A firm that rents production equipment to small assembly shops needs a benchtop robot that lays beads of hot melt glue on housings, screens and trim. The glue is reactive polyurethane, which sets hard with moisture from the air. Each unit goes out for a few weeks, is run by people new to it, gets dripped on and bumped, and comes back with old glue in it. Service staff must be able to swap whatever the glue has touched and send the unit out again the same day. It travels in the firm's existing cases and is lifted onto the bench by two people.

The glue comes in 300 ml cartridges, 47.5 mm across and 215 mm long, with an M15 x 1.5 spout. Customers supply 230 V mains, compressed air by 6 mm hose, and their own part fixtures.

The maker is a small machining and sheet-metal shop. Its largest mill travels 600 x 400 mm, and it cannot grind a bore under 3 mm.

| Target or limit | Value |
|---|---|
| Yearly volume | 300 |
| Working field | 300 x 300 mm, 100 mm high |
| Speed | 600 mm/s level, 320 mm/s up and down |
| Load on the table | 10 kg |
| Load on the head, besides the glue unit | 5 kg |
| Repeat accuracy | 0.1 mm |
| Heated metal | up to 150 °C |
| Air pressure | up to 7 bar |
| Mains power | 800 W |
| Case, inside, leads unplugged | 700 wide, 650 deep, 750 high |
| Mass | 60 kg at most |
| At a stop or power cut | glue shuts off, head sinks 5 mm at most |
| Exchange of the glue unit | 30 minutes, hand tools |
| Electrical safety | IEC 60204-1 |
| Works cost | 2,200 euros |

---

**What has to move**

I allow 3 m/s², which reaches 600 mm/s in 0.2 s. The estimated moving masses are:

- Table: 2 kg and its 10 kg load, 12 kg.
- Glue unit on its slide: 5 kg and 5 kg load, 10 kg.
- Everything that crosses the machine: those 10 kg and 6 kg of carriage, 16 kg.

**Bridge, drive and place of the glue**

| Taken | Alternative | Why it loses |
|---|---|---|
| Table moves fore and aft under a fixed bridge | Bridge travels over a fixed table | About 26 kg to accelerate (78 N against 36 N), with rails on both sides |
| Bridge on two columns | Arm from one side | 157 N x 0.37 m = 58 N m at its root; the beam sees 157 x 0.44 / 4 = 17 N m |
| Toothed belt, 60 mm a turn | Screw of 10 mm lead | 600 mm/s needs 3,600 rpm instead of 600, too fast for a cheap stepper |
| Heated barrel on the head | Barrel on the frame, heated hose | The hose comes back full of setting glue |

The table is 186 x 140 mm with M4 holes. A plate for the whole field would stand 176 mm ahead of the base at the front stop, too deep for the case, and without power nothing holds the table back. Larger work therefore sits on a removable fixture plate, not yet drawn.

**One drive, three times**

The cost aim favours repetition. Every axis has the same 2.0 N m stepper, 20-tooth pulley, idler and belt clamp, without reducer or encoder. Peak pull is 2000 x 2π / 60 = 209 N. On 24 V I expect 167 N at 320 mm/s and about half the peak at 600, still to be tested.

| Axis | Needed, without friction | Expected at speed |
|---|---|---|
| Table | 12 x 3 = 36 N | about 105 N |
| Across | 16 x 3 = 48 N | about 105 N |
| Up | 10 x (9.8 + 3) = 128 N | 167 N |

A belt does not hold a head up without power, so the Z motor has a spring-applied brake: 2.8 N m / 9.55 mm = 293 N against 98 N of weight. The head falls on until the brake grips, so the controller limits the descent to 30 mm/s.

Table and crossing carriage run on 15 mm rails 92 mm apart, the head on 12 mm rails. Glue unit and load hang well ahead of the beam and tip its carriage with about 24 N m. Over 92 mm that is 261 N a pair of blocks, small for blocks of this size. Rubber bumpers end the long strokes. The belt clamp is 12 mm from the pulley when they touch; I estimate 7 mm of squeeze at full speed.

**A frame this mill can make**

Table bed and beam share one aluminium extrusion, 132 x 45 mm, with two closed flanks and a sunk web for the drive. The year needs 0.94 m x 300 = 282 m, about 1.5 t, enough to carry a die. From solid bar, two thirds would become chips.

The bed plate, 494 x 524 mm, exceeds the mill's travel, so it is laser-cut and drilled in a jig. Two round dowel holes would not match the milled bed reliably. One hole in the bed is therefore a slot, 6 mm long for a 4 mm dowel, which gives 1 mm either way along the rails.

Bed plate and columns are aluminium. In steel they would add about 14 kg and could take the machine past 60 kg.

**Drips and bumps**

A stainless strip covers the table's rails, and the carriage reaches round its sides to carry the table. Folded steel covers enclose the bridge. At this volume they need no moulds.

**Keeping the heat in the barrel**

The cartridge stands in an aluminium liner with a 250 W band heater; the valve block has 100 W. A 6 mm laminate disc is the only solid support between these hot pieces and the gold mounts. The lower ring clears the adaptor by 2 mm, the upper ring clears the liner by 3 mm.

At 7 bar the cap is pushed up with 1.9 kN. It seals on a radial O-ring, so it needs no tightening torque. The seal opens within 4 mm of unscrewing, while 9 mm of thread is engaged at the start, so the barrel vents before the cap is free.

**A valve that shuts by itself**

A spring presses the needle shut with 35 N (6.4 N/mm x 5.5 mm). Air under a 16 mm piston lifts it: 194 mm² x 0.5 MPa = 97 N at 5 bar. A screw limits the lift to 0.4 mm. The seat's outlet is 1.5 mm, too small for the shop to grind, so each hardened seat is lapped with its own needle and the pair stays together.

**Materials and processes**

| Pieces | Material | Process |
|---|---|---|
| Y bed, beam | 6063-T6 | extruded, milled |
| Bed plate | 6061-T6 | laser-cut, jig-drilled |
| Columns, carriages, table, Z plate, slide, head plates | 6061-T6 | milled |
| Shell, hood, covers, side box | DC01 steel | laser-cut, folded, powder coated |
| Deck, Y strip | 304 stainless | laser-cut, folded |
| Liner; outlet adaptor | 6061-T6; brass | turned |
| Insulating disc | phenolic laminate | turned |
| Jacket; cap | PTFE; PPSU | sawn; turned |
| Valve block, body, air cap | 6061-T6 | milled |
| Seat plate | brass | milled |
| Partition, piston, nozzle | brass | turned |
| Needle, seat | 420 stainless | turned, hardened, ground |

Bought: motors, brake, rails, belts, bearings, electronics except the interface board, temperature controllers, heaters, air fittings and O-rings.

**Power, leads and air**

The base holds the 24 V supply, controller and drivers. A side box holds heater controls, regulator and air valves; it hangs on a column because the hood sweeps over the beam. The stop button drops a relay that cuts drives, brake and solenoid: the brake sets and the needle shuts. The heaters have their own mains lead and would stay on, so a second relay of the same kind, in the side box, drops with the first and cuts both poles of their mains; the glue then has to be warmed again. A circuit on the interface board cuts the brake's current below 21 V, before the drivers give up.

The leads of the X and Z motors run up the left column, and the Z motor's goes on through a drag chain. Heater leads run in two conduits with PTFE air hoses tied behind them. Powder coating insulates the shell from the frame, so a separate earth wire goes to the bed plate.

**Building and servicing**

Legs and Y bed go on the bed plate, then deck and table, the bridge, the Z unit and hood, the shell, and the wired tray from below. The glue unit is built on the bench and goes on last, as does the side box.

The glue unit comes off with ten screws, two heater plugs and two hoses, and two dowels place the next one. For a new cartridge, pulling the air valve's knob vents the barrel.

**Check**

| Target | Verdict |
|---|---|
| Volume | Suits these processes; capacity to be tested |
| Field | Met as travel: 302 x 302 x 102 mm from home; a fixture plate takes its own thickness off the height. The nozzle rises 103 mm above the table, so a plate over 3 mm leaves less than 100: lengthen the Z stroke or ask the buyer |
| Speeds | Level and up, to be tested; down, missed: the controller allows 30 mm/s against 320; will the buyer accept that? |
| Table load | Met for strength at the middle of the field's front edge: 22.6 N m gives 113 MPa in the carriage arms, against 240 MPa yield. At a front corner one arm takes 0.5 + 150 / 158 = 1.45 of the load instead of half, 328 MPa by that sum: thicken the arms or prove that the table relieves them; sag to be tested |
| Head load | Holding force met on estimated mass, 293 N against 98 N; motion to be tested |
| Repeat accuracy | To be tested; the columns may sway 0.04 mm while the head accelerates |
| 150 °C | To be tested |
| 7 bar | Liner met, 0.7 x 24 / 2.8 = 6 MPa at its lower neck against about 210 MPa yield at 150 °C; cap, valve body and leaks to be tested |
| 800 W | Not shown: the ratings give 350 / 0.85 + 250 + 100 = 762 W, only 38 W under the limit, where the supply's efficiency of 0.85 is my guess; its data sheet must confirm it. A 350 W band heater would warm faster but take 862 W; the total draw and the slower warming are to be tested |
| Case | Met: about 631 x 552 x 675 mm, fixture plate off |
| Mass | Estimates run from 45 to 51 kg; to be weighed; grips for two carriers still to be designed |
| Stop or power cut | Sinking uncertain, with the descent held to 30 mm/s and the brake gripping within 23 ms, which is my guess: the head falls 2.6 mm in that time, and 30 mm/s adds 0.7 mm; braking from 0.26 m/s at (293 - 98) / 10 = 19.5 m/s² takes another 1.7 mm, just under 5 mm in all. A grip after 25 ms would already make it 5.8 mm, too much. At 320 mm/s even 1 mm of fall takes 14 ms, which adds 4.6 mm. The brake's maker must state its grip time; above 23 ms, a quicker brake or a counterbalance is needed. Drop and shut-off to be tested |
| Exchange in 30 minutes | To be tested |
| IEC 60204-1 | Missed while a rubbed conduit can bare 230 V; the rest to be tested |
| Cost | Not costed, to be priced before release; the shared extrusion and drives, and motors without encoders, serve it |
| New users, drips, bumps | Open: the hot valve and the moving table need a guard, which the model lacks; drips and knocks to be tested |

Trade-offs, the first three still open:

- Just over half of the field's depth lies ahead of the table, so heavy work belongs near the table itself, if the buyer agrees.
- The nozzle works close to the part, so it may touch it as the head sinks; a counterbalance would lessen this, or the buyer must say what the parts can take.
- Lost steps show only at the next homing; homing before each part, or encoders, would catch them.
- In each column's foot only 1.3 mm of metal parts a cover screw's hole from a foot screw's thread.

**Conduits and the descent**

Conduit and hose can rub on the hood, and wear could bare 230 V. An arm must hold them clear throughout the travel; its reach has to be worked out.

The model below still lacks this arm. The arm, the buyer's word on the slow descent and the open points above hold up its release.

design.py (build123d, millimetres) builds the pieces and their assembly, and ends with product, the parts list, where each made piece names the folder of its shop programs. Its other words: bodies: what moves as one, the first standing still; joins: how the copies of a body hold; joints: a tree, each at 0 in the pose drawn; stops: copies that meet at the end of a range; couples: gears, screws, belts and cables; springs: their two ends; cables: drawn only; order: each copy with the way it comes from, and how far; show: about six seconds of the product at work; slings: cloth or cord fast to two bodies; carries: the load of its use; yearly: how many are made in a year; spec: the ratings, loads, sizes and flows of such a product; drives: what moves each axis; tools: tool points with their payload. Part 1 of 4:

FILE: design.py
"""Benchtop three-axis hot melt dispensing robot: a table on Y under a fixed bridge, a heated 300 ml barrel and needle valve on X and Z."""
import math
from functools import cache

from build123d import *


# ---------------------------------------------------------------- shop standards
SHEET, BEND_R = 1.5, 1.5
KNEE = SHEET + BEND_R
SEAM = 0.2                                          # gap at the corners of folded boxes
PLAY = 0.2                                          # a side, where a coated cover slides over a milled part
PITCH = {3: 0.5, 4: 0.7, 5: 0.8, 6: 1.0, 8: 1.25, 12: 1.5}
CLEAR = {3: 3.4, 4: 4.5, 5: 5.5, 6: 6.6, 8: 9.0}
COUNTERBORE = {3: (6.5, 3.5), 4: (7.5, 4.5), 5: (9.5, 5.5)}
CLINCH = {3: (4.2, 6.3, 1.5), 4: (5.4, 7.9, 2.0)}   # shank, body, height
WASHER, LOCK_WASHER, LUG_T = {5: (5.3, 10, 1)}, (8, 4.3, 0, 1.5), 1
DOWEL_PRESS, DOWEL_SLIP = {4: 3.97, 6: 5.97}, {4: 4.03, 6: 6.03}        # reamed holes for m6 dowels
REAM_DRILL = {3.97: 3.8, 4.03: 3.85, 5.97: 5.8, 6.03: 5.85}
DOWEL_IN, DOWEL_OUT = 8, 6                          # of a short dowel: pressed in, standing out
UP, DOWN, LEFT, RIGHT, FRONT, BACK = (0, 0, 1), (0, 0, -1), (-1, 0, 0), (1, 0, 0), (0, -1, 0), (0, 1, 0)


def grid(xs, ys, zs):
    return [(x, y, z) for x in xs for y in ys for z in zs]


def both(size, middle=0):
    return middle - size, middle + size


def row(count, pitch, middle=0):
    return [middle + (k - (count - 1) / 2) * pitch for k in range(count)]


def polar(radius, angle, z):
    return radius * math.cos(math.radians(angle)), radius * math.sin(math.radians(angle)), z


def level(points, x=None, y=None, z=None):
    """The same pattern on another face."""
    return [tuple(old if new is None else new for old, new in zip(p, (x, y, z))) for p in points]


# ---------------------------------------------------------------- base
BASE_W, BASE_D, FLOOR_Z, DECK_Z, DECK_LIP = 502.4, 532, 22, 140, 13
SHELL_X, SHELL_FRONT, SHELL_TOP = 249.5, 1.5, 136
SHELL_BACK = BASE_D - SHELL_FRONT
RECESS_X, RECESS_TOP, PANEL_Y, PANEL_Z = 163, 71, 15, (24, 80)
PANEL_SCREWS = grid(row(3, 143), [PANEL_Y], [38])
MAINS_SWITCH, PENDANT_PORT = (-118, PANEL_Y, 51), (108, PANEL_Y, 50)
ROCKER_CUT, DSUB_CUT, DSUB_SCREW = (24, 18), (18.4, 11), 12.5           # DE-9: screws 25 apart
JACK_H, JACK_STUD, JACK_THREAD, JACK_IN = 4.8, 6, (2.85, 0.635), 3      # DE-9 jack posts, tapped 4-40 UNC
PLATE_T, PLATE_X, PLATE_Y = 10, 247, (4, 528)                           # bed plate under the deck
PLATE_TOP = DECK_Z - SHEET
PLATE_UNDER = PLATE_TOP - PLATE_T
PLATE_WINDOWS = [(x, 195, 100, 230) for x in both(140)]
LEG_D, LEG_H = 25, PLATE_UNDER - FLOOR_Z - SHEET
LEGS = grid(both(222), both(225, BASE_D / 2), [0])
FOOT_D, FOOT_H, FOOT_STUD = 42, 10, 42
DECK_SCREW = (108, 55, DECK_Z)
BUTTON_X, BUTTON_HOLE = 226, 16.2
*BUTTON_Y, STOP_Y = row(4, 40, 126)
LABEL_W, LABEL_Y, LABEL_T = 32, (38, 208), 0.5
OPENING_X, OPENING_Y, TRAY_LAP = 195, (70, 425), 16                     # service opening in the floor
MOTOR_BAY = (45, 496)                               # the opening runs on under the Y motor
TRAY_SCREWS = grid(both(OPENING_X + 8), row(3, 160, 247.5), [FLOOR_Z - SHEET]) + [(0, MOTOR_BAY[1] + 8, FLOOR_Z - SHEET)]
INLET, INLET_CUT, INLET_SCREW = (-150, SHELL_BACK, 75), (28.4, 32.4), 20   # IEC C14 inlet
SHELL_EARTH = (-195, SHELL_BACK, 60)
BED_EARTH = (-140, 360, PLATE_UNDER)                # earths the frame; a key reaches it through the service opening
FAN, FAN_SIZE, FAN_T, FAN_SCREW = (150, SHELL_BACK, 75), 60, 25, 25
SUPPLY, CONTROLLER, BOARD = (-128, 305), (0, 165), (135, 150)           # units on the tray
DRIVERS, RELAY, TERMINALS, EARTH = [(x, 345) for x in row(3, 42, 130)], (0, 320), (-130, 150), (-170, 100)
SUPPLY_HOLES, CONTROLLER_HOLES, DRIVER_HOLES = grid(both(25), both(75), [0]), grid(both(45), both(76), [0]), grid([0], both(56), [0])
RELAY_HOLES, TERMINAL_HOLES, EAR_T = grid(both(30), [0], [0]), grid(both(40), [0], [0]), 3
BOARD_SIZE, BOARD_HOLES, BOARD_T, STANDOFF_H = (100, 80), grid(both(45), both(35), [0]), 1.6, 8

# ---------------------------------------------------------------- linear axes
# In an axis's own frame x runs toward the motor, y across, and z stands on the rail seats.
BED_HALF, BED_DEEP, CHANNEL_HALF, WEB_TOP, WEB_BACK = 66, 45, 32, -14, -20
BED_WALL, BED_SEAT, BED_CORNER = 4.5, 7, 11.5
BED_PORTS = [(y, z) for y in both(59.5) for z in (-7, -38.5)]
Y_BED_L, BEAM_L = 500, 440
Y_BED_HOLES, Y_BED_DOWELS = grid((-241, -226, 226, 241), both(46), [0]), grid(both(234), [60], [0])
DOWEL_SLOT, DOWEL_SLOT_DEEP, DOWEL_LEAD = (6, 4.05), DOWEL_OUT + 1, 0.5       # the front dowel's slot lies along the rails
BEAM_DOWELS = [(y, -BED_SEAT / 2) for y in both(43)]
RAIL15 = dict(w=15, h=10, length=420, holes=row(11, 40), apart=46, top=16, under=4, shoulder=2, block=(42, 32), screws=(10, 12.5), thread=4, blocks=28)  # MGN15
RAIL12 = dict(w=12, h=8, length=185, holes=row(8, 25), apart=41, top=13, under=3, shoulder=1.5, block=(34.7, 27), screws=(7.5, 10), thread=3.5, blocks=22)  # MGN12
RAIL_SINK, BLOCK_SINK, SHOULDER_L = 4.5, 3, 426
CARRIAGE_HALF, LONG_HALF, CARRIAGE_T, SLIDE_T = 50, 53, 10, 16
MOTOR_SIZE, MOTOR_PILOT, MOTOR_BOLT, MOTOR_SHAFT, SHAFT_FLAT = 56.4, 38.1, 23.57, 8, 3.5     # NEMA 23
MOTOR_L, BRAKE_L, TENSION, MOTOR_SLOT = 76, 40, 2.5, 5.3
MOTOR_PLUG, BRAKE_PLUG, PLUG_T, PLUG_L, SOCKET_H = 16, 8, 7, 10, 6
MOTOR_WASHER = (12, 4.3, 0, 1.6)                    # DIN 7349: spans the slot
TEETH, BELT_PITCH, BELT_W, BELT_T, PULLEY_D, HUB_Z = 20, 3, 15, 1.2, 18.3, -13.5               # HTD 3M
LEAD = TEETH * BELT_PITCH
IDLER_D, IDLER_FLANGE, IDLER_HALF, BEARING = 26, 31, 9, (8, 22, 7)                             # 608
IDLER_Y, IDLER_WEB = (PULLEY_D - IDLER_D) / 2, IDLER_HALF - BEARING[2]
LONG_DRIVE = dict(motor=188, idler=-195, sensor=-183, flag=-23, lead=(-166, 25))     # each flag meets its beam 2 before the stop
SHORT_DRIVE = dict(motor=118, idler=-93, sensor=28, flag=-32, lead=(86, 14.5))
SENSOR_Y, SENSOR_HOLES, SENSOR_FOOT, LEAD_HOLE = 25, both(8), 3, 5.5
FLAG_T, FLAG_L, FLAG_DROP, FLAG_HEEL, FLAG_HOLES = 1, 20, 20, 11, grid(both(5), [17], [0])
CLAMP_TEETH, GROOVE_D, GROOVE_DEEP = 8, 2, 1.3      # HTD 3M: teeth 1.2 high
CLAMP_HALF, CLAMP_GROOVES = CLAMP_TEETH * BELT_PITCH / 2, row(CLAMP_TEETH, BELT_PITCH)
CLAMP_Y, CLAMP_Z, CLAMP_PLATE, CLAMP_PLATE_T = (-1, PULLEY_D / 2), (-13.5, 16), (28, 27), 2
CLAMP_SCREWS, CLAMP_MOUNT = grid(both(9.5), [CLAMP_Y[1]], both(10.5)), grid(both(5), [4], [CLAMP_Z[1]])
BUMPER_D, BUMPER_L, BUMPER_STUD, BUMPER_PAIR = 15, 15, 6, both(11)      # a pair stops an overrun in 7, and the clamp has 12 to the pulley
LONG_TRAVEL, Z_TRAVEL = 304, 104
X_NOW, Y_NOW, Z_NOW = -27, -48, -47                 # each carriage from the middle of its travel

# ---------------------------------------------------------------- Y table
Y_MID, SLOT_HALF = 273, 217
TABLE_AHEAD, Y_BODY_HALF = -66, 65                  # the carriage's arms carry the table ahead of the rail blocks, so that all of it passes under the nozzle
END_T, END_HALF, END_H, END_SCREW, END_BUMPER_Z = 20, 67, 18.5, 26, 10
END_FROM_MID = LONG_TRAVEL / 2 + LONG_HALF + BUMPER_L + END_T / 2
STRIP_HALF, STRIP_H, STRIP_LIP, STRIP_SCREW = 71, 22, 6.5, (37.5, 11)
RISER_Y, RISER_T, RISER_H = 79, 10, 11.5
TABLE_W, TABLE_D, TABLE_T, TABLE_GRID, TABLE_SCREW = 186, 140, 10, 38, 42.5
RISER_Z = RAIL15["top"] + CARRIAGE_T
TABLE_Z = RISER_Z + RISER_H
TABLE_SCREWS, TABLE_DOWELS = grid(both(TABLE_SCREW), both(RISER_Y), [0]), grid([0], both(RISER_Y), [0])

# ---------------------------------------------------------------- bridge
COLUMN_X, COLUMN_T, COLUMN_Y, COLUMN_HALF, COVER_X, BRIDGE_TOP = BEAM_L / 2, 12, 405, 65, 250, 562
COLUMN_H, COLUMN_MID = BRIDGE_TOP + SHEET - DECK_Z, COLUMN_X + COLUMN_T / 2
COLUMN_BOLTS = row(4, 32)                           # one dowel in the middle of each foot squares the portal
BEAM_Y, BEAM_Z, BEAM_FRONT, BEAM_HALF = 368, 494.5, 325, 67.5
COVER_SCREW_Z, BLOCK_SCREW_Z, BEAM_SCREW_Z, BEAM_SCREW_X = (156, 411), both(29.5, BEAM_Z), both(44.5, BEAM_Z), 245
COVER_TOP_SCREWS = both(52)
BEAM_LIP, BACK_COVER_Y, BACK_COVER_SCREWS = 13, 355, grid(row(3, 210), [390], [0])
X_BUMPERS, COLUMN_LEAD = grid([0], [349], [BEAM_Z + z for z in BUMPER_PAIR]), (440, 542, 24)
HANGER_Y, HOOK_SCREW_Z, HANGER_TOP = both(52, COLUMN_Y), (417, 441), 528       # clinch nuts for the side box and the pendant's hooks
HANGERS = grid([0], HANGER_Y, (*HOOK_SCREW_Z, HANGER_TOP))
BOX_LEAD, RISER_LEAD = (COLUMN_Y, 396, 12), (-239, COLUMN_Y, 11, 44)
BRIDGE_Y, BRIDGE_Z, BRIDGE_T, BRIDGE_SCREW, BRIDGE_PIN = (320, 342), (418, 572), 12, 42, 12

# ---------------------------------------------------------------- Z unit and hood
Z_SEAT_Y, Z_MID, Z_PLATE = BRIDGE_Y[0] + WEB_BACK, 497, (-114, 151)
HOOD_HALF, HOOD_Y, HOOD_BOTTOM, HOOD_BROW, HOOD_SLOPE, HOOD_R = 58, (232, 440), 383, 642.5, 9, 12
HOOD_STEP, HOOD_NOTCH, HOOD_LEAD = (322, 566), (31.5, 432), (-42, 646, 18)
HOOD_REAR, LEAD_NOTCH = 582, (-31, 657)
HOOD_TOP = HOOD_BROW + (HOOD_Y[1] - HOOD_Y[0]) * math.tan(math.radians(HOOD_SLOPE))
HOOD_INSIDE, HOOD_SCREWS = HOOD_HALF - SHEET, grid([0], [310], both(50, Z_MID))
Z_PLATE_HALF = HOOD_INSIDE - PLAY
STOP_SLEEVE, STOP_APART = (14, 5.3, 0, 20), 43      # polyurethane buffers, clamped by their steel cores
Z_STOPS = grid(both(Z_TRAVEL / 2 + CARRIAGE_HALF + STOP_SLEEVE[0] / 2), both(STOP_APART), [0])
SLIDE_HALF, NECK_HALF, NECK_H, NECK_L, NECK_Z = 55.5, 30, 28, 43, 316
NECK_SCREWS, NECK_PINS = grid(both(14), both(7), [0]), grid(both(24), [0], [0])
CHAIN_Y, CHAIN_W, CHAIN_H, CHAIN_R, CHAIN_BEND_X, CHAIN_LINKS, CHAIN_END = 455, 24, 18, 36, 108, (16, 6, 6), 25
CHAIN_PITCH = 2 * CHAIN_R * math.sin(math.pi / 2 / CHAIN_LINKS[1])
CHAIN_FIXED, CHAIN_MOVING = (CHAIN_BEND_X - CHAIN_LINKS[k] * CHAIN_PITCH for k in (0, 2))
CHAIN_RISE, CHAIN_SCREW, CHAIN_FLOOR, CHAIN_LEAD = 2 * CHAIN_R, (19, 5), 2, (4, 14, 18)
BRACKET_HALF, BRACKET_X, BRACKET_EAR, BRACKET_Z = 55, (-25, 40), (-27, 660), BRIDGE_TOP + CHAIN_RISE
BRACKET_FLOOR = (324, BRIDGE_Z[1] + BRIDGE_T / 2)
BRACKET_FEET, BRACKET_SCREWS = grid(both(35), [sum(BRIDGE_Y) / 2], [BRACKET_FLOOR[1]]), grid([36], [HOOD_Y[1]], (594, 620))      # beside the motor and the brake

# ---------------------------------------------------------------- head: origin on the barrel's axis, under the lower ring
HEAD_Y, HEAD_Z = 168, 328
MOUNT_HALF, MOUNT_Z, MOUNT_CORNER = 50, (-26, 175), 15
MOUNT_SCREWS = grid(both(46), row(4, 31, 121.5), [0]) + grid(both(35), [-8], [0])                 # the last two lie under the lower ring
MOUNT_PINS, PLATE_EARTH = grid([0], (40, 160), [0]), (-24, 150)
RING_FLAT, HEAD_PLATE_T, FRONT_PLATE_T = 46, 6, 8
RING_D, RING_H, RING_BORE, RING_SCREWS = 100, 25, 76, grid(both(11), [14], [0])
DISC_D, DISC_T, DISC_SCREWS = 89.8, 6, [polar(41, angle, 0) for angle in range(0, 360, 60)]
JACKET_D, JACKET_BORE, JACKET_Z, JACKET_LEAD = 84, 76, (22, MOUNT_Z[1] - 1), (125, 163, 8)        # PTFE grows by 1 when it is hot
COLLAR_D, COLLAR_H, COLLAR_BORE, COLLAR_SPIGOT = 85, 9, 64, 5
TAB_HALF, TAB_SCREWS = 12, grid(both(7), [RING_FLAT + HEAD_PLATE_T / 2], [0])
CAP_D, CAP_Z, CAP_INSIDE, CAP_BORE, CAP_PORT_D = 70, (187, 235), 229.2, 48.5, 6.2
LINER_D, LINER_BORE, LINER_THREAD, LINER_PITCH, LINER_NECK = 58, 48, 56, 1.5, 53.6
LINER_Z, LINER_BODY, LINER_THREADS = (10.2, 209), (29, 194), ((10.2, 22), (197, 209))
CAP_SEAL, CAP_SEAL_GROOVE = (53, 2.5), (54, 189.5, 192.65)
CARTRIDGE_D, CARTRIDGE_L, SPOUT_D, SPOUT_PITCH, SPOUT_L = 47.5, 215, 15, 1.5, 10                  # 300 ml cartridge, M15 x 1.5 spout
ADAPTOR_D, ADAPTOR_FLOOR, ADAPTOR_TOP, STUB_D, STUB_L, GLUE_WAY = 72, 9, LINER_BODY[0], 22, 10, 5
ADAPTOR_SCREWS, LINER_LOCK_Z = [polar(32, angle, 0) for angle in range(45, 360, 90)], 25.5
GASKET_D, GASKET_T, HEATER_D, HEATER_Z, BAND_LUG = 55.5, 1.5, 63, (32, 142), 37.2
BAND_SCREWS = grid([4], [34.4], both(35, sum(HEATER_Z) / 2))
SENSING_D, SENSING_OFF, SENSING_BORE, SENSING_Z = 69, 2.8, 58.06, (143, 153)
SENSING_HOLES = [polar(33.5, angle, SENSING_Z[1]) for angle in (104, 76, 58)]                     # thermocouple, cut-out, earth
BLOCK_HALF, BLOCK_Y, BLOCK_H, BLOCK_SCREWS, BLOCK_AIR_Y = 16, (-26, 20), 85, grid(both(11), both(14), [0]), -18
BLOCK_PROBE, BLOCK_CUTOUT, BLOCK_EARTH, BLOCK_HEATER = ((x, BLOCK_Y[1], z) for x, z in ((7, -69), (7, -46.5), (-5, -47), (8.5, -58)))
ELEMENT_D, ELEMENT_L = 6, 30
TERMINAL_H, TERMINAL_T, TERMINAL_DEEP, TERMINAL_ROOM, TERMINAL_ENTRY = 54, 24, 21.5, (1.75, -58, 23.5, 38), (-BLOCK_HALF, 32, -66)
TERMINAL_SCREWS = grid([0], [BLOCK_Y[1]], both(23, TERMINAL_ROOM[1]))
CONDUIT_D, HOLDER_LUG, HOLDER_T, PLATE_CLIP = 12, 13, 1.5, (-20, RING_FLAT + HEAD_PLATE_T / 2, MOUNT_Z[1])

# ---------------------------------------------------------------- valve: origin on the needle's axis, under the body
VALVE_HALF, VALVE_DEEP, VALVE_H, VALVE_BOLT = 15.5, 14, 54, 10.5
VALVE_SCREWS = grid(both(11), both(10), [0])
GLUE_Z, VENT_Z, AIR_Z = 12, 28.5, 39.5
CYLINDER_D, CYLINDER_Z, PARTITION_Z, PISTON_Z, PISTON_TIP = 16, 38, (19, 36), (41, 49), 56
CHAMBER, LEAD_IN = [(12, 18.5), (11, 30.8), (10, PARTITION_Z[1])], 0.4      # stepped, so that no O-ring is pushed past a cross hole
BACKUP, SEAT_TOP, NEEDLE_NUT, NEEDLE_THREAD_END = (9, 3.2, 0, 0.8), 18.6, 1.5, 38.2
BACKUP_Z, BACKUP_SEAT = PARTITION_Z[0] - BACKUP[3], BACKUP[0] + 0.2
NEEDLE_D, NEEDLE_POINT, NEEDLE_TOP, LIFT, SEAT_ANGLE, SEAT_HOLE, SEAT_Z, SEAT_BORE = 2.98, 59, 46, 0.4, 60, 1.5, -6, 5
SEAT_PLATE_T, SEAT_NIP, SEAT_FLANGE, SEAT_END, NOZZLE_THREAD = 11, 0.2, (16, 2.5), -18, (10, 1)
AIR_CAP_T, BOSS_D, BOSS_TOP, SPRING_TOP = 5, 14, 72, 66
SPRING = dict(wire=1.2, outer=9, active_coils=6, free_length=22.5, fitted_length=SPRING_TOP - PISTON_Z[1])
NUT_AF, NUT_Z, NOZZLE_D, NOZZLE_TIP, NOZZLE_BORE = 15, (-23, -12), 5, -61, 0.8
SQUEEZED, GLAND_W = 1.2, 2                          # grooves for O-rings of 1.5 cord

# ---------------------------------------------------------------- side box and pendant
BOX_X, BOX_Y, BOX_Z = (-348, -COVER_X), (BEAM_FRONT, 470), (266, 568)
BOX_MID = sum(BOX_X) / 2
BOX_SWITCH_Z, METER_Z, AIR_SWITCH_Z, GAUGE_Z, REGULATOR_Z = 546, (497, 438), 396, 357, 304
METER_BEZEL, METER_CUT, METER_L = 48, 45.2, 100     # 1/16 DIN
CONNECTORS, AIR_PORTS = grid([-333], (388, 438), [BOX_Z[1]]), grid([-274], (392, 432), [BOX_Z[1]])
BOX_GLAND, BOX_EARTH = (-314, 400, BOX_Z[0]), (-314, 440, BOX_Z[0])
SOLID_RELAYS, SOLID_RELAY_HOLES = grid([BOX_X[1]], [444], (308, 372)), both(23.8)
BOX_HANGERS = [(x, y, z) for x, y, z in HANGERS if y > COLUMN_Y or z == HANGER_TOP]     # those that a driver reaches past the controllers
SOLENOID, SOLENOID_HOLES = (-274, 398, BOX_Z[0]), both(10)
AIR_INLET, FUSE = (-286, BOX_Y[1], 545), (-318, BOX_Y[1], 545)
HEATER_RELAY = (-303, 395, BOX_Z[1])                # hangs from the box's top and cuts the heaters' mains at a stop
LID_LIP = 18
LID_SCREWS = grid([BOX_X[0] + 11], [BOX_Y[1]], (320, 520)), grid([BOX_X[0] + 11], (350, 440), [BOX_Z[0]])
HOLDER_OUT, HOLDER_HALF, HOLDER_EAR, HOLDER_LIP, HOLDER_H, HOLDER_Z = 33, 44.5, 58, 35, 44, sum(HOOK_SCREW_Z) / 2
PENDANT_Z = HOLDER_Z + HOLDER_H / 2
PENDANT_JACKS = grid([11], both(DSUB_SCREW), [-86 - JACK_H])       # jack posts of the pendant's own socket


# ================================================================ features
def facing(way, points, frame=Location()):
    """Places at the points, with z along the way."""
    return [frame * Plane(origin=p, z_dir=way).location for p in points]


def slab(xs, ys, zs, mode=Mode.ADD):
    with Locations((sum(xs) / 2, sum(ys) / 2, sum(zs) / 2)):
        Box(*(abs(a - b) for a, b in (xs, ys, zs)), mode=mode)


def boss(way, points, d, height):
    with Locations(*facing(way, points)):
        Cylinder(d / 2, height, align=(Align.CENTER, Align.CENTER, Align.MIN))


def drill(way, points, d, depth):
    """Holes into the face that looks along the way."""
    with Locations(*facing(way, points)):
        Cylinder(d / 2, depth, align=(Align.CENTER, Align.CENTER, Align.MAX), mode=Mode.SUBTRACT)


def tap(way, points, m, depth):
    """Blind threads, drilled two pitches deeper."""
    drill(way, points, m, depth)
    drill(way, points, m - PITCH[m], depth + 2 * PITCH[m])


def ream(way, points, d, depth):
    """Blind holes for dowels, drilled a little deeper."""
    drill(way, points, d, depth + 1)
    drill(way, points, REAM_DRILL[d], depth + 2.5)


def counterbore(way, points, m, depth):
    drill(way, points, CLEAR[m], depth)
    drill(way, points, *COUNTERBORE[m])


def countersink(way, points, m, depth):
    """For ISO 10642 heads."""
    drill(way, points, CLEAR[m], depth)
    with Locations(*facing(way, points)):
        Cone(m / 2, 1.12 * m, 0.62 * m, align=(Align.CENTER, Align.CENTER, Align.MAX), mode=Mode.SUBTRACT)


def outline(corners, plane=Plane.XY):
    """A closed sketch through (u, v) or (u, v, radius)."""
    with BuildSketch(plane) as sketch:
        with BuildLine():
            Polyline(*(c[:2] for c in corners), close=True)
        make_face()
        for u, v, radius in (c for c in corners if len(c) == 3):
            fillet(sketch.vertices().sort_by_distance((u, v, 0))[0], radius)
    return sketch.sketch


def window(u, v, width, height, radius, plane=Plane.XY):
    with BuildSketch(plane) as sketch:
        with Locations((u, v)):
            RectangleRounded(width, height, radius) if 2 * radius < min(width, height) else SlotOverall(max(width, height), 2 * radius, rotation=90 * (height > width))
    return sketch.sketch


def prism(sketch, way, length, mode=Mode.ADD):
    extrude(sketch, amount=length, dir=way, mode=mode)


def across_y(y):
    """A sketch plane with x to the right and z up."""
    return Plane.XZ.offset(-y)


def turned(outside, inside=()):
    """Revolves a section given as (diameter, z), both lists from the bottom up."""
    inside = inside or [(0, outside[0][1]), (0, outside[-1][1])]
    revolve(outline([(d / 2, *rest) for d, *rest in [*outside, *inside[::-1]]], Plane.XZ), Axis.Z)


def tube(d, bore, z0, z1):
    turned([(d, z0), (d, z1)], [(bore, z0), (bore, z1)])


def grooves(cuts):
    """Turned grooves, each (root diameter, from z, to z)."""
    for root, z0, z1 in cuts:
        revolve(outline([(root / 2, z0), (root, z0), (root, z1), (root / 2, z1)], Plane.XZ), Axis.Z, mode=Mode.SUBTRACT)


def hexagon(flats, z0, z1, mode=Mode.ADD):
    corners = [(flats / math.sqrt(3) * math.cos(k * math.pi / 3), flats / math.sqrt(3) * math.sin(k * math.pi / 3)) for k in range(6)]
    prism(outline(corners, Plane.XY.offset(z0)), UP, z1 - z0, mode)


def fold(start, end, one, other, t=SHEET, r=BEND_R):
    """A right-angle bend along the outer corner from start to end; its two walls run along one and other."""
    start, run, one, other = Vector(start), Vector(end) - Vector(start), Vector(one), Vector(other)
    with BuildSketch(Plane(start, x_dir=one, z_dir=one.cross(other))) as arc:
        with Locations((r + t, r + t)):
            Circle(r + t)
            Circle(r, mode=Mode.SUBTRACT)
        Rectangle(r + t, r + t, align=Align.MIN, mode=Mode.INTERSECT)
    prism(arc.sketch, run.normalized(), run.length)


def bent(corners, plane):
    """The section of a folded sheet whose outer corners, (u, v) or (u, v, inside radius), turn clockwise; a negative radius turns the other way."""
    points = [Vector(c[:2]) for c in corners]
    normals = [(b - a).normalized().cross(Vector(UP)) for a, b in zip(points, points[1:])]
    inner = [p + (m + n) * (SHEET / (1 + m.dot(n))) for p, m, n in zip(points, [normals[0], *normals], [*normals, normals[-1]])]
    radii = [None, *(c[2] if len(c) == 3 else BEND_R for c in corners[1:-1]), None]
    side = lambda line, sign: [(p.X, p.Y, *([abs(r) + SHEET * (r * sign > 0)] if r else [])) for p, r in zip(line, radii)]
    return outline(side(points, 1) + side(inner, -1)[::-1], plane)


def shifted(points, origin):
    return [(x + origin[0], y + origin[1], z) for x, y, z in points]


def rail_holes(rail, z=0):
    return grid(rail["holes"], both(rail["apart"]), [z])


def block_centres(rail):
    return grid(both(rail["blocks"]), both(rail["apart"]), [0])


def block_holes(rail, z):
    return [p for centre in block_centres(rail) for p in shifted(grid(*map(both, rail["screws"]), [z]), centre)]


def motor_holes(drive, z):
    return grid(both(MOTOR_BOLT, drive["motor"]), both(MOTOR_BOLT), [z])


def sensor_holes(drive, z):
    return grid([drive["sensor"] + x for x in SENSOR_HOLES], [SENSOR_Y], [z])


def flag_holes(drive, z):
    return level(shifted(FLAG_HOLES, (drive["flag"], 0)), z=z)


def drive_seats(drive):
    """In the web of every axis: slots in which the motor shifts to tension the belt, the idler pin's seat, the sensor's holes."""
    web, t = Plane.XY.offset(WEB_TOP), WEB_TOP - WEB_BACK
    for x, y, width in [(drive["motor"], 0, MOTOR_PILOT + 0.2), *((x, y, MOTOR_SLOT) for x, y, _ in motor_holes(drive, 0))]:
        prism(window(x, y, width + 2 * TENSION, width, width / 2, web), DOWN, t, Mode.SUBTRACT)
    drill(UP, [(drive["idler"], IDLER_Y, WEB_TOP)], BEARING[0], t)
    drill(UP, sensor_holes(drive, WEB_TOP), 3, t)
    drill(UP, [(*drive["lead"], WEB_TOP)], LEAD_HOLE, t)


def shoulders(rail, xs):
    """Each rail is pushed against one before it is screwed down."""
    for s in (-1, 1):
        slab(xs, (s * CHANNEL_HALF, s * (rail["apart"] - rail["w"] / 2)), (0, rail["shoulder"]))


def carriage_seats(rail, drive, t=CARRIAGE_T):
    """In every carriage: screws into the four blocks and the belt clamp, threads for the flag."""
    top, deeper = rail["top"] + t, t - CARRIAGE_T
    for m, points, sink in ((3, block_holes(rail, top), BLOCK_SINK), (4, level(CLAMP_MOUNT, z=top), COUNTERBORE[4][1])):
        drill(UP, points, CLEAR[m], t)
        drill(UP, points, COUNTERBORE[m][0], sink + deeper)
    tap(DOWN, flag_holes(drive, rail["top"]), 3, 6)


# ================================================================ base
PORT_SCREWS = grid(both(DSUB_SCREW, PENDANT_PORT[0]), [PANEL_Y], [PENDANT_PORT[2]])
INLET_SCREWS = grid(both(INLET_SCREW, INLET[0]), [SHELL_BACK], [INLET[2]])
FAN_SCREWS = grid(both(FAN_SCREW, FAN[0]), [SHELL_BACK], both(FAN_SCREW, FAN[2]))
COLUMN_SCREWS = grid(both(COLUMN_MID), [COLUMN_Y + y for y in COLUMN_BOLTS], [0])
COLUMN_DOWELS = grid(both(COLUMN_MID), [COLUMN_Y], [0])
END_SCREWS = grid(both(END_SCREW), both(END_FROM_MID, Y_MID), [0])
Y_BED_SCREWS = [(y, Y_MID + x, PLATE_TOP) for x, y, _ in Y_BED_HOLES]
BUTTONS = grid([BUTTON_X], [*BUTTON_Y, STOP_Y], [DECK_Z + LABEL_T])
TRAY_NUTS = [p for holes, units in ((CONTROLLER_HOLES, [CONTROLLER]), (DRIVER_HOLES, DRIVERS), (RELAY_HOLES, [RELAY]), (TERMINAL_HOLES, [TERMINALS]))
             for unit in units for p in shifted(holes, unit)]


def service_opening(lap, radius, z):
    x, bay, (y0, y1) = OPENING_X + lap, MOTOR_BAY[0] + lap, OPENING_Y
    half = [(x, y0 - lap), (x, y1 + lap), (bay, y1 + lap), (bay, MOTOR_BAY[1] + lap)]
    return outline([(u, v, radius) for u, v in half + [(-u, v) for u, v in half[::-1]]], Plane.XY.offset(z))


def make_base_shell():
    """A pan with a recess in its front wall, roofed by a lip that reaches the panel."""
    x, z, wall = SHELL_X - KNEE, FLOOR_Z, (FLOOR_Z + KNEE, SHELL_TOP)
    y0, y1 = SHELL_FRONT + KNEE, SHELL_BACK - KNEE
    with BuildPart() as shell:
        slab(both(x), (y0, y1), (z, z + SHEET))
        slab(both(RECESS_X), (0, PANEL_Y + SHEET), (z, z + SHEET), Mode.SUBTRACT)
        slab(both(SHELL_X), (SHELL_BACK - SHEET, SHELL_BACK), wall)
        fold((-x, SHELL_BACK, z), (x, SHELL_BACK, z), UP, FRONT)
        slab(both(SHELL_X), (SHELL_FRONT, SHELL_FRONT + SHEET), wall)
        slab(both(RECESS_X), (SHELL_FRONT, SHELL_FRONT + SHEET), (z, RECESS_TOP), Mode.SUBTRACT)
        lip = RECESS_X - SHEET
        slab(both(RECESS_X), (SHELL_FRONT, SHELL_FRONT + SHEET), (RECESS_TOP, RECESS_TOP + KNEE), Mode.SUBTRACT)
        fold((-lip, SHELL_FRONT, RECESS_TOP), (lip, SHELL_FRONT, RECESS_TOP), UP, BACK)
        slab(both(lip), (y0, PANEL_Y - SEAM), (RECESS_TOP, RECESS_TOP + SHEET))
        for s in (-1, 1):
            fold((s * RECESS_X, SHELL_FRONT, z), (s * x, SHELL_FRONT, z), UP, BACK)
            slab((s * SHELL_X, s * (SHELL_X - SHEET)), (SHELL_FRONT + SHEET + SEAM, SHELL_BACK - SHEET - SEAM), wall)
            fold((s * SHELL_X, y0, z), (s * SHELL_X, y1, z), UP, (-s, 0, 0))
        # floor and rear wall
        prism(service_opening(0, 8, z), UP, SHEET, Mode.SUBTRACT)
        drill(DOWN, level(LEGS, z=z), CLEAR[8], SHEET)
        drill(DOWN, level(TRAY_SCREWS, z=z), CLINCH[4][0], SHEET)
        prism(window(INLET[0], INLET[2], *INLET_CUT, 1, across_y(SHELL_BACK)), FRONT, SHEET, Mode.SUBTRACT)
        drill(BACK, INLET_SCREWS, CLINCH[3][0], SHEET)
        drill(BACK, FAN_SCREWS, CLEAR[4], SHEET)
        drill(BACK, [SHELL_EARTH], 4, SHEET)
        for slot_x in row(6, 7, FAN[0]):
            prism(window(slot_x, FAN[2], 4, 46, 2, across_y(SHELL_BACK)), FRONT, SHEET, Mode.SUBTRACT)
    return shell.part


def make_recess_frame():
    """Welded behind the front wall, it lines the recess and carries the front panel."""
    y0, y1, x = SHELL_FRONT + 2 * SHEET, PANEL_Y + 2 * SHEET, RECESS_X + SHEET
    half = [(-x - 16, y0), (-x, y0, -BEND_R), (-x, y1)]
    with BuildPart() as recess:
        prism(bent(half + [(-u, v, *r) for u, v, *r in half[::-1]], Plane.XY.offset(FLOOR_Z + KNEE)), UP, PANEL_Z[1] - FLOOR_Z - KNEE)
        drill(BACK, level(PANEL_SCREWS, y=y1), CLINCH[3][0], SHEET)
        for u, _, v in (MAINS_SWITCH, PENDANT_PORT):
            prism(window(u, v, 36, 26, 3, across_y(y1)), FRONT, SHEET, Mode.SUBTRACT)
    return recess.part


def make_deck():
    x, y0, y1 = BASE_W / 2, -SEAM, BASE_D + SEAM
    lip = (DECK_Z - DECK_LIP, DECK_Z - KNEE)
    with BuildPart() as deck:
        slab(both(x - KNEE), (y0 + KNEE, y1 - KNEE), (PLATE_TOP, DECK_Z))
        for s, y in ((-1, y0), (1, y1)):
            fold((KNEE - x, y, DECK_Z), (x - KNEE, y, DECK_Z), DOWN, (0, -s, 0))
            slab(both(x), (y, y - s * SHEET), lip)
            fold((s * x, y0 + KNEE, DECK_Z), (s * x, y1 - KNEE, DECK_Z), DOWN, (-s, 0, 0))
            slab((s * x, s * (x - SHEET)), (y0 + SHEET + SEAM, y1 - SHEET - SEAM), lip)
        top = Plane.XY.offset(DECK_Z)
        prism(window(0, Y_MID, 2 * BED_HALF, 2 * SLOT_HALF, 6, top), DOWN, SHEET, Mode.SUBTRACT)      # under the strip
        prism(window(*RISER_LEAD, 3, top), DOWN, SHEET, Mode.SUBTRACT)
        drill(UP, level(COLUMN_SCREWS + COLUMN_DOWELS, z=DECK_Z), CLEAR[6], SHEET)
        drill(UP, level(END_SCREWS, z=DECK_Z), CLEAR[5], SHEET)
        drill(UP, [DECK_SCREW], CLEAR[4], SHEET)
        drill(UP, level(BUTTONS, z=DECK_Z), BUTTON_HOLE, SHEET)
    return deck.part


def make_button_strip():
    with BuildPart() as strip:
        prism(window(0, sum(LABEL_Y) / 2, LABEL_W, LABEL_Y[1] - LABEL_Y[0], 10), UP, LABEL_T)
        drill(UP, level(BUTTONS, x=0, z=LABEL_T), BUTTON_HOLE, LABEL_T)
    return strip.part


def make_front_panel():
    with BuildPart() as panel:
        face = across_y(PANEL_Y)
        prism(window(0, sum(PANEL_Z) / 2, 2 * (RECESS_X - BEND_R - SEAM), PANEL_Z[1] - PANEL_Z[0], 1, face), BACK, SHEET)
        for (x, _, z), size in ((MAINS_SWITCH, ROCKER_CUT), (PENDANT_PORT, DSUB_CUT)):
            slab(both(size[0] / 2, x), (PANEL_Y, PANEL_Y + SHEET), both(size[1] / 2, z), Mode.SUBTRACT)
        drill(FRONT, PANEL_SCREWS + PORT_SCREWS, CLEAR[3], SHEET)
    return panel.part


def make_tray():
    """Closes the floor and carries the electrics; the fan draws its air in by the slots"""
    with BuildPart() as tray:
        prism(service_opening(TRAY_LAP, 12, 0), DOWN, SHEET)
        drill(UP, level(TRAY_SCREWS, z=0) + shifted(SUPPLY_HOLES, SUPPLY), CLEAR[4], SHEET)
        drill(UP, TRAY_NUTS, CLINCH[4][0], SHEET)
        drill(UP, shifted(BOARD_HOLES, BOARD), CLINCH[3][0], SHEET)
        drill(UP, [(*EARTH, 0)], 4, SHEET)
        for x in row(10, 8, -112):
            prism(window(x, 103, 4, 40, 2), DOWN, SHEET, Mode.SUBTRACT)
    return tray.part


def make_bed_plate():
    """Carries the Y bed and the columns; its top is z = 0"""
    with BuildPart() as plate:
        prism(window(0, sum(PLATE_Y) / 2, 2 * PLATE_X, PLATE_Y[1] - PLATE_Y[0], 4), DOWN, PLATE_T)
        openings = [(0, Y_MID, 2 * BED_HALF, 2 * SLOT_HALF), *PLATE_WINDOWS, (BUTTON_X, (BUTTON_Y[0] + STOP_Y) / 2, 30, STOP_Y - BUTTON_Y[0] + 26)]
        for opening in openings:
            prism(window(*opening, 6), DOWN, PLATE_T, Mode.SUBTRACT)
        prism(window(-PLATE_X, RISER_LEAD[1], 27, RISER_LEAD[3] + 4, 6), DOWN, PLATE_T, Mode.SUBTRACT)
        countersink(UP, LEGS, 6, PLATE_T)
        countersink(UP, level(Y_BED_SCREWS, z=0), 5, PLATE_T)
        drill(UP, COLUMN_SCREWS, CLEAR[6], PLATE_T)
        drill(UP, COLUMN_DOWELS, DOWEL_PRESS[6], PLATE_T)
        drill(UP, [(-y, Y_MID + x, 0) for x, y, _ in Y_BED_DOWELS], DOWEL_PRESS[4], PLATE_T)
        drill(UP, END_SCREWS, 5, PLATE_T)
        drill(UP, level([DECK_SCREW, BED_EARTH], z=0), 4, PLATE_T)
    return plate.part


LEG_OUTSIDE, LEG_THREADS = [(LEG_D - 1, 0), (LEG_D, 0.5), (LEG_D, LEG_H - 0.5), (LEG_D - 1, LEG_H)], ((8, 24), (6, 14))


def make_leg():
    with BuildPart() as leg:
        turned(LEG_OUTSIDE)
        tap(DOWN, [(0, 0, 0)], *LEG_THREADS[0])
        tap(UP, [(0, 0, LEG_H)], *LEG_THREADS[1])
    return leg.part


def make_board():
    """Interface between the motion controller and the sensors, buttons, brake and solenoid"""
    with BuildPart() as board:
        slab(*(both(size / 2) for size in BOARD_SIZE), (0, BOARD_T))
        drill(DOWN, BOARD_HOLES, 3.2, BOARD_T)
    return board.part


# ================================================================ linear axes
def bed_section():
    """The extrusion of the Y bed and the beam, as (y, z): its outline and its two hollows."""
    half = [(CHANNEL_HALF, WEB_TOP), (CHANNEL_HALF, 0), (BED_HALF, 0), (BED_HALF, -BED_DEEP), (CHANNEL_HALF, -BED_DEEP), (CHANNEL_HALF, WEB_BACK)]
    y0, y1, z0, z1 = CHANNEL_HALF + BED_WALL, BED_HALF - BED_WALL, BED_WALL - BED_DEEP, -BED_SEAT
    hollow = [(y0, z1), (y1 - BED_CORNER, z1), (y1, z1 - BED_CORNER), (y1, z0 + BED_CORNER), (y1 - BED_CORNER, z0), (y0, z0)]
    flipped = lambda points: [(-y, z) for y, z in points[::-1]]
    return half + flipped(half), [hollow, flipped(hollow)]


def bed(length):
    outer, hollows = bed_section()
    end = Plane.YZ.offset(-length / 2)
    prism(outline(outer, end), RIGHT, length)
    for hollow in hollows:
        prism(outline(hollow, end), RIGHT, length, Mode.SUBTRACT)
    shoulders(RAIL15, both(SHOULDER_L / 2))
    drill(UP, rail_holes(RAIL15), 3, BED_SEAT)
    drive_seats(LONG_DRIVE)


def make_y_bed():
    """The bed plate's rear dowel places it in a hole, and the front one squares it in a slot."""
    front, rear = Y_BED_DOWELS
    with BuildPart() as y_bed:
        bed(Y_BED_L)
        drill(UP, Y_BED_HOLES, 5, BED_SEAT)
        ream(UP, [rear], DOWEL_SLIP[4], DOWEL_OUT)
        prism(window(*front[:2], *DOWEL_SLOT, DOWEL_SLOT[1] / 2), DOWN, DOWEL_SLOT_DEEP, Mode.SUBTRACT)
        chamfer([edge for edge in y_bed.edges() if any(abs(edge.center().Z) < 0.01 and (edge.center() - Vector(p)).length < DOWEL_SLOT[1] for p in Y_BED_DOWELS)], DOWEL_LEAD)
    return y_bed.part


BEAM_END_THREAD = 16
BEAM_SIDE_HOLES = [(x, s * BED_HALF, BEAM_Y - y) for s in (-1, 1) for x, y, _ in BACK_COVER_SCREWS]


def make_beam():
    with BuildPart() as beam:
        bed(BEAM_L)
        for s in (-1, 1):
            tap((s, 0, 0), [(s * BEAM_L / 2, y, z) for y, z in BED_PORTS], 6, BEAM_END_THREAD)
            drill((s, 0, 0), [(s * BEAM_L / 2, y, z) for y, z in BEAM_DOWELS], DOWEL_SLIP[4], DOWEL_OUT + 3)
            drill((0, s, 0), [p for p in BEAM_SIDE_HOLES if p[1] * s > 0], 3, BED_WALL)
    return beam.part


IDLER_OUTSIDE = [(IDLER_FLANGE, -IDLER_HALF), (IDLER_FLANGE, 1 - IDLER_HALF), (IDLER_D, 1 - IDLER_HALF),
                 (IDLER_D, IDLER_HALF - 1), (IDLER_FLANGE, IDLER_HALF - 1), (IDLER_FLANGE, IDLER_HALF)]
IDLER_SEAT = BEARING[1] - 0.01      # N7 for the 608 bearings
IDLER_BORE = [(19, IDLER_WEB), (IDLER_SEAT, IDLER_WEB), (IDLER_SEAT, IDLER_HALF - 0.5), (BEARING[1] + 1, IDLER_HALF)]


def make_idler():
    """The web between its bearings keeps it from walking either way."""
    with BuildPart() as idler:
        turned(IDLER_OUTSIDE, [(d, -z) for d, z in IDLER_BORE[::-1]] + IDLER_BORE)
    return idler.part


PIN_FOOT, PIN_TOP, PIN_SHOULDER, PIN_THREAD, CLIP_GROOVE = WEB_BACK + 0.5, 12, 12, (5, 10), (6, IDLER_HALF + 0.05, IDLER_HALF + 0.8)
PIN_SPIGOT = [(7.2, PIN_FOOT), (7.98, PIN_FOOT + 0.4), (7.98, WEB_TOP), (PIN_SHOULDER, WEB_TOP)]
PIN_JOURNAL = [(PIN_SHOULDER, -IDLER_HALF), (BEARING[0], -IDLER_HALF), (BEARING[0], PIN_TOP - 0.5), (BEARING[0] - 1, PIN_TOP)]


def make_idler_pin():
    with BuildPart() as pin:
        turned(PIN_SPIGOT + PIN_JOURNAL)
        revolve(outline([(d / 2, z) for d, z in ((CLIP_GROOVE[0], CLIP_GROOVE[1]), (9, CLIP_GROOVE[1]), (9, CLIP_GROOVE[2]), (CLIP_GROOVE[0], CLIP_GROOVE[2]))],
                        Plane.XZ), Axis.Z, mode=Mode.SUBTRACT)
        tap(DOWN, [(0, 0, PIN_FOOT)], *PIN_THREAD)
    return pin.part


def make_belt_clamp():
    """Every tooth under the plate has a groove, deeper than the tooth is high; the grooves stop short of the screws."""
    r, y = GROOVE_D / 2, CLAMP_Y[1] - GROOVE_DEEP + GROOVE_D / 2
    with BuildPart() as clamp:
        slab(both(CLAMP_HALF), CLAMP_Y, CLAMP_Z)
        for x in CLAMP_GROOVES:
            prism(window(x, 0, GROOVE_D, BELT_W + GROOVE_D, r, across_y(y)), BACK, GROOVE_DEEP, Mode.SUBTRACT)
        with Locations(*grid(CLAMP_GROOVES, [y], [0])):
            Cylinder(r, BELT_W, mode=Mode.SUBTRACT)
            with Locations(*grid([0], [0], both(BELT_W / 2))):
                Sphere(r, mode=Mode.SUBTRACT)
        drill(BACK, CLAMP_SCREWS, 3, CLAMP_Y[1] - CLAMP_Y[0])
        tap(UP, CLAMP_MOUNT, 4, 10)
    return clamp.part

def make_clamp_plate():
    y = CLAMP_Y[1] + BELT_T
    with BuildPart() as plate:
        prism(window(0, 0, *CLAMP_PLATE, 1, across_y(y)), BACK, CLAMP_PLATE_T)
        drill(FRONT, level(CLAMP_SCREWS, y=y), CLEAR[3], CLAMP_PLATE_T)
    return plate.part


def make_flag():
    y, knee = SENSOR_Y + FLAG_T / 2, 2 * FLAG_T
    with BuildPart() as flag:
        slab(both(FLAG_L / 2), (FLAG_HEEL, y - knee), (-FLAG_T, 0))
        fold((-FLAG_L / 2, y, 0), (FLAG_L / 2, y, 0), FRONT, DOWN, FLAG_T, FLAG_T)
        slab(both(FLAG_L / 2), (y - FLAG_T, y), (-FLAG_DROP, -knee))
        drill(UP, FLAG_HOLES, CLEAR[3], FLAG_T)
    return flag.part


# ================================================================ Y table
def make_end_block():
    with BuildPart() as block:
        slab(both(END_HALF), both(END_T / 2), (0, END_H))
        counterbore(UP, grid(both(END_SCREW), [0], [END_H]), 5, END_H)
        tap(FRONT, grid(both(STRIP_SCREW[0]), [-END_T / 2], [STRIP_SCREW[1]]), 4, 10)
        tap(BACK, grid(BUMPER_PAIR, [END_T / 2], [END_BUMPER_Z]), 4, 8)
    return block.part


STRIP_END = END_FROM_MID + END_T / 2 + SHEET


def make_y_strip():
    x, y = STRIP_HALF - KNEE, STRIP_END - KNEE
    with BuildPart() as strip:
        slab(both(x), both(y), (STRIP_H - SHEET, STRIP_H))
        for s in (-1, 1):
            fold((-x, s * STRIP_END, STRIP_H), (x, s * STRIP_END, STRIP_H), DOWN, (0, -s, 0))
            slab(both(STRIP_HALF), (s * STRIP_END, s * (STRIP_END - SHEET)), (1, STRIP_H - KNEE))
            fold((s * STRIP_HALF, -y, STRIP_H), (s * STRIP_HALF, y, STRIP_H), DOWN, (-s, 0, 0))
            slab((s * STRIP_HALF, s * (STRIP_HALF - SHEET)), both(y), (STRIP_H - STRIP_LIP, STRIP_H - KNEE))
            drill((0, s, 0), grid(both(STRIP_SCREW[0]), [s * STRIP_END], [STRIP_SCREW[1]]), CLEAR[4], SHEET)
    return strip.part


def make_y_carriage():
    """Its arms pass either side of the strip and the front end block."""
    (front, rear), (inner, outer) = both(CARRIAGE_HALF, TABLE_AHEAD), both(RISER_T / 2, RISER_Y)
    half = [(LONG_HALF, Y_BODY_HALF), (rear, Y_BODY_HALF, 6), (rear, outer), (front, outer), (front, inner), (-LONG_HALF, inner, 6)]
    with BuildPart() as carriage:
        prism(outline(half + [(x, -y, *r) for x, y, *r in half[::-1]], Plane.XY.offset(RAIL15["top"])), UP, CARRIAGE_T)
        carriage_seats(RAIL15, LONG_DRIVE)
        drill(UP, level(shifted(TABLE_SCREWS, (TABLE_AHEAD, 0)), z=RISER_Z), 4, CARRIAGE_T)
        drill(UP, level(shifted(TABLE_DOWELS, (TABLE_AHEAD, 0)), z=RISER_Z), DOWEL_PRESS[4], CARRIAGE_T)
    return carriage.part


def make_riser():
    with BuildPart() as riser:
        slab(both(CARRIAGE_HALF), both(RISER_T / 2), (0, RISER_H))
        drill(UP, grid(both(TABLE_SCREW), [0], [RISER_H]), CLEAR[4], RISER_H)
        drill(UP, [(0, 0, RISER_H)], DOWEL_SLIP[4], RISER_H)
    return riser.part


def make_table():
    with BuildPart() as table:
        prism(window(0, 0, TABLE_D, TABLE_W, 3), UP, TABLE_T)
        drill(UP, grid(row(4, TABLE_GRID), row(5, TABLE_GRID), [TABLE_T]), 4, TABLE_T)
        counterbore(UP, level(TABLE_SCREWS, z=TABLE_T), 4, TABLE_T)
        drill(UP, level(TABLE_DOWELS, z=TABLE_T), DOWEL_SLIP[4], TABLE_T)
    return table.part


# ================================================================ bridge
BEAM_BOLTS, BEAM_PINS = ([(0, BEAM_Y - z, BEAM_Z + y) for y, z in holes] for holes in (BED_PORTS, BEAM_DOWELS))


def on_column(points):
    """From the machine's frame to a column's, which stands on the middle of its foot."""
    return [(x, y - COLUMN_Y, z - DECK_Z) for x, y, z in points]


def make_column():
    x, y, top = COLUMN_T / 2, COLUMN_HALF - SHEET - PLAY, COLUMN_H - SHEET
    with BuildPart() as column:
        slab(both(x), both(y), (0, top))
        drill(RIGHT, on_column(level(BEAM_BOLTS, x=x)), CLEAR[6], COLUMN_T)
        drill(RIGHT, on_column(level(BEAM_PINS, x=x)), DOWEL_PRESS[4], COLUMN_T)
        drill(RIGHT, on_column(level(X_BUMPERS, x=x)), 4, COLUMN_T)
        drill(RIGHT, on_column([(x, *COLUMN_LEAD[:2])]), COLUMN_LEAD[2], COLUMN_T)
        tap(DOWN, grid([0], COLUMN_BOLTS, [0]), 6, 16)
        ream(DOWN, [(0, 0, 0)], DOWEL_SLIP[6], 9)
        tap(UP, grid([0], COVER_TOP_SCREWS, [top]), 3, 8)
        for s in (-1, 1):
            tap((0, s, 0), grid([0], [s * y], [z - DECK_Z for z in COVER_SCREW_Z + BLOCK_SCREW_Z]), 3, 10)
    return column.part


def make_column_cover():
    """Encloses the column's outer side and leaves a duct for the leads."""
    x0, x1, y, top = -COLUMN_T / 2, COVER_X - COLUMN_MID, COLUMN_HALF, COLUMN_H
    with BuildPart() as cover:
        slab((x1 - SHEET, x1), both(y - KNEE), (0, top - KNEE))
        fold((x1, KNEE - y, top), (x1, y - KNEE, top), DOWN, LEFT)
        slab((x0, x1 - KNEE), both(y - SHEET - SEAM), (top - SHEET, top))
        for s in (-1, 1):
            fold((x1, s * y, 0), (x1, s * y, top - KNEE), LEFT, (0, -s, 0))
            slab((x0, x1 - KNEE), (s * y, s * (y - SHEET)), (0, top))
            drill((0, s, 0), grid([0], [s * y], [z - DECK_Z for z in COVER_SCREW_Z + BLOCK_SCREW_Z]), CLEAR[3], SHEET)
        drill(UP, grid([0], COVER_TOP_SCREWS, [top]), CLEAR[3], SHEET)
        drill(RIGHT, on_column(level(HANGERS, x=x1)), CLINCH[3][0], SHEET)
        drill(RIGHT, on_column([(x1, *BOX_LEAD[:2])]), BOX_LEAD[2], SHEET)
    return cover.part


def make_cover_block():
    """Holds the beam cover clear of the X carriage"""
    t = COLUMN_Y - COLUMN_HALF - BEAM_FRONT - SHEET
    with BuildPart() as block:
        slab((COLUMN_X + 1 - COLUMN_MID, COVER_X - COLUMN_MID), (0, t), both(BEAM_HALF - KNEE - 0.5))
        counterbore(FRONT, grid([0], [0], [z - BEAM_Z for z in BLOCK_SCREW_Z]), 3, t)
        drill(FRONT, grid([BEAM_SCREW_X - COLUMN_MID], [0], [z - BEAM_Z for z in BEAM_SCREW_Z]), 3, t)
    return block.part


def make_beam_cover():
    with BuildPart() as cover:
        prism(bent([(BEAM_LIP, -BEAM_HALF), (0, -BEAM_HALF), (0, BEAM_HALF), (BEAM_LIP, BEAM_HALF)], Plane.YZ.offset(-COVER_X)), RIGHT, 2 * COVER_X)
        drill(FRONT, grid(both(BEAM_SCREW_X), [0], [z - BEAM_Z for z in BEAM_SCREW_Z]), CLEAR[3], SHEET)
    return cover.part


CHAIN_SCREWS = [grid([end - CHAIN_SCREW[0]], both(CHAIN_SCREW[1], CHAIN_Y), [z]) for end, z in ((CHAIN_FIXED, BRIDGE_TOP), (CHAIN_MOVING, BRACKET_Z))]


BACK_COVER_FACES = ((DOWN, -BEAM_HALF - 2 * PLAY), (UP, BEAM_HALF))


def make_back_cover():
    """Hangs on the beam by its upper flange."""
    y0, y1, x, ((_, z0), (_, z1)) = BACK_COVER_Y, COLUMN_Y + COLUMN_HALF, COLUMN_X - 0.5, BACK_COVER_FACES
    with BuildPart() as cover:
        prism(bent([(y0, z1), (y1, z1), (y1, z0), (y0, z0)], Plane.YZ.offset(-x)), RIGHT, 2 * x)
        for way, z in BACK_COVER_FACES:
            drill(way, level(BACK_COVER_SCREWS, z=z), CLEAR[3], SHEET)
        drill(UP, level(CHAIN_SCREWS[0], z=BEAM_HALF), CLINCH[3][0], SHEET)
        prism(window(CHAIN_FIXED - CHAIN_LEAD[0], CHAIN_Y, *CHAIN_LEAD[1:], 3, Plane.XY.offset(BEAM_HALF)), DOWN, SHEET, Mode.SUBTRACT)
        for slot_x in row(8, 8, -LONG_DRIVE["motor"] + 8):      # vents behind the X motor
            prism(window(slot_x, 0, 4, 50, 2, across_y(y1)), FRONT, SHEET, Mode.SUBTRACT)
    return cover.part


def make_x_carriage():
    across, top = [BEAM_Z - z for z in BRIDGE_Z], RAIL15["top"] + CARRIAGE_T
    with BuildPart() as carriage:
        slab(both(LONG_HALF), (across[1] - BRIDGE_T / 2, across[0] + BRIDGE_T / 2), (RAIL15["top"], top))
        carriage_seats(RAIL15, LONG_DRIVE)
        drill(UP, grid(both(BRIDGE_SCREW), across, [top]), CLEAR[5], CARRIAGE_T)
        drill(UP, grid(both(BRIDGE_PIN), across, [top]), DOWEL_PRESS[4], CARRIAGE_T)
    return carriage.part


def make_bridge():
    """One passes over the beam cover and one under it; they and the Z plate hang on the carriage's dowels"""
    t = BRIDGE_Y[1] - BRIDGE_Y[0]
    with BuildPart() as bridge:
        slab(both(CARRIAGE_HALF), (0, t), both(BRIDGE_T / 2))
        drill(FRONT, grid(both(BRIDGE_SCREW), [0], [0]), CLEAR[5], t)
        drill(FRONT, grid(both(BRIDGE_PIN), [0], [0]), DOWEL_SLIP[4], t)
        tap(UP, level(BRACKET_FEET, y=t / 2, z=BRIDGE_T / 2), 3, 8)
    return bridge.part


# ================================================================ Z unit
def make_z_plate():
    with BuildPart() as plate:
        slab(Z_PLATE, both(Z_PLATE_HALF), (WEB_BACK, 0))
        slab(Z_PLATE, both(CHANNEL_HALF), (WEB_TOP, 0), Mode.SUBTRACT)
        shoulders(RAIL12, Z_PLATE)
        drive_seats(SHORT_DRIVE)
        tap(UP, rail_holes(RAIL12), 3, 8)
        tap(UP, Z_STOPS, 5, 12)
        tap(DOWN, grid([z - Z_MID for z in BRIDGE_Z], both(BRIDGE_SCREW), [WEB_BACK]), 5, 11)
        drill(DOWN, grid([z - Z_MID for z in BRIDGE_Z], both(BRIDGE_PIN), [WEB_BACK]), DOWEL_SLIP[4], WEB_TOP - WEB_BACK)
        for s in (-1, 1):
            tap((0, s, 0), [(z - Z_MID, s * Z_PLATE_HALF, Z_SEAT_Y - y) for _, y, z in HOOD_SCREWS], 3, 8)
    return plate.part


NECK_X = NECK_Z - Z_MID - Z_NOW


def make_z_slide():
    under, tip = RAIL12["top"], NECK_X - NECK_H / 2
    half = [(CARRIAGE_HALF, SLIDE_HALF), (-CARRIAGE_HALF, SLIDE_HALF), (-CARRIAGE_HALF, NECK_HALF, 6), (tip, NECK_HALF)]
    with BuildPart() as slide:
        prism(outline(half + [(x, -y, *r) for x, y, *r in half[::-1]], Plane.XY.offset(under)), UP, SLIDE_T)
        prism(window(0, 6.5, CLAMP_PLATE[0] + 4, 21, 3.5, Plane.XY.offset(under)), UP, CLAMP_Z[1] - under, Mode.SUBTRACT)     # takes the belt clamp
        carriage_seats(RAIL12, SHORT_DRIVE, SLIDE_T)
        for points, d in ((NECK_SCREWS, 5), (NECK_PINS, DOWEL_SLIP[4])):
            drill(UP, [(NECK_X + z, x, under + SLIDE_T) for x, z, _ in points], d, SLIDE_T)
    return slide.part


def make_neck():
    with BuildPart() as neck:
        slab(both(NECK_HALF), both(NECK_H / 2), (0, NECK_L))
        drill(UP, level(NECK_SCREWS, z=NECK_L), CLEAR[5], NECK_L)
        for way, z in ((DOWN, 0), (UP, NECK_L)):
            ream(way, level(NECK_PINS, z=z), DOWEL_PRESS[4], DOWEL_IN)
    return neck.part
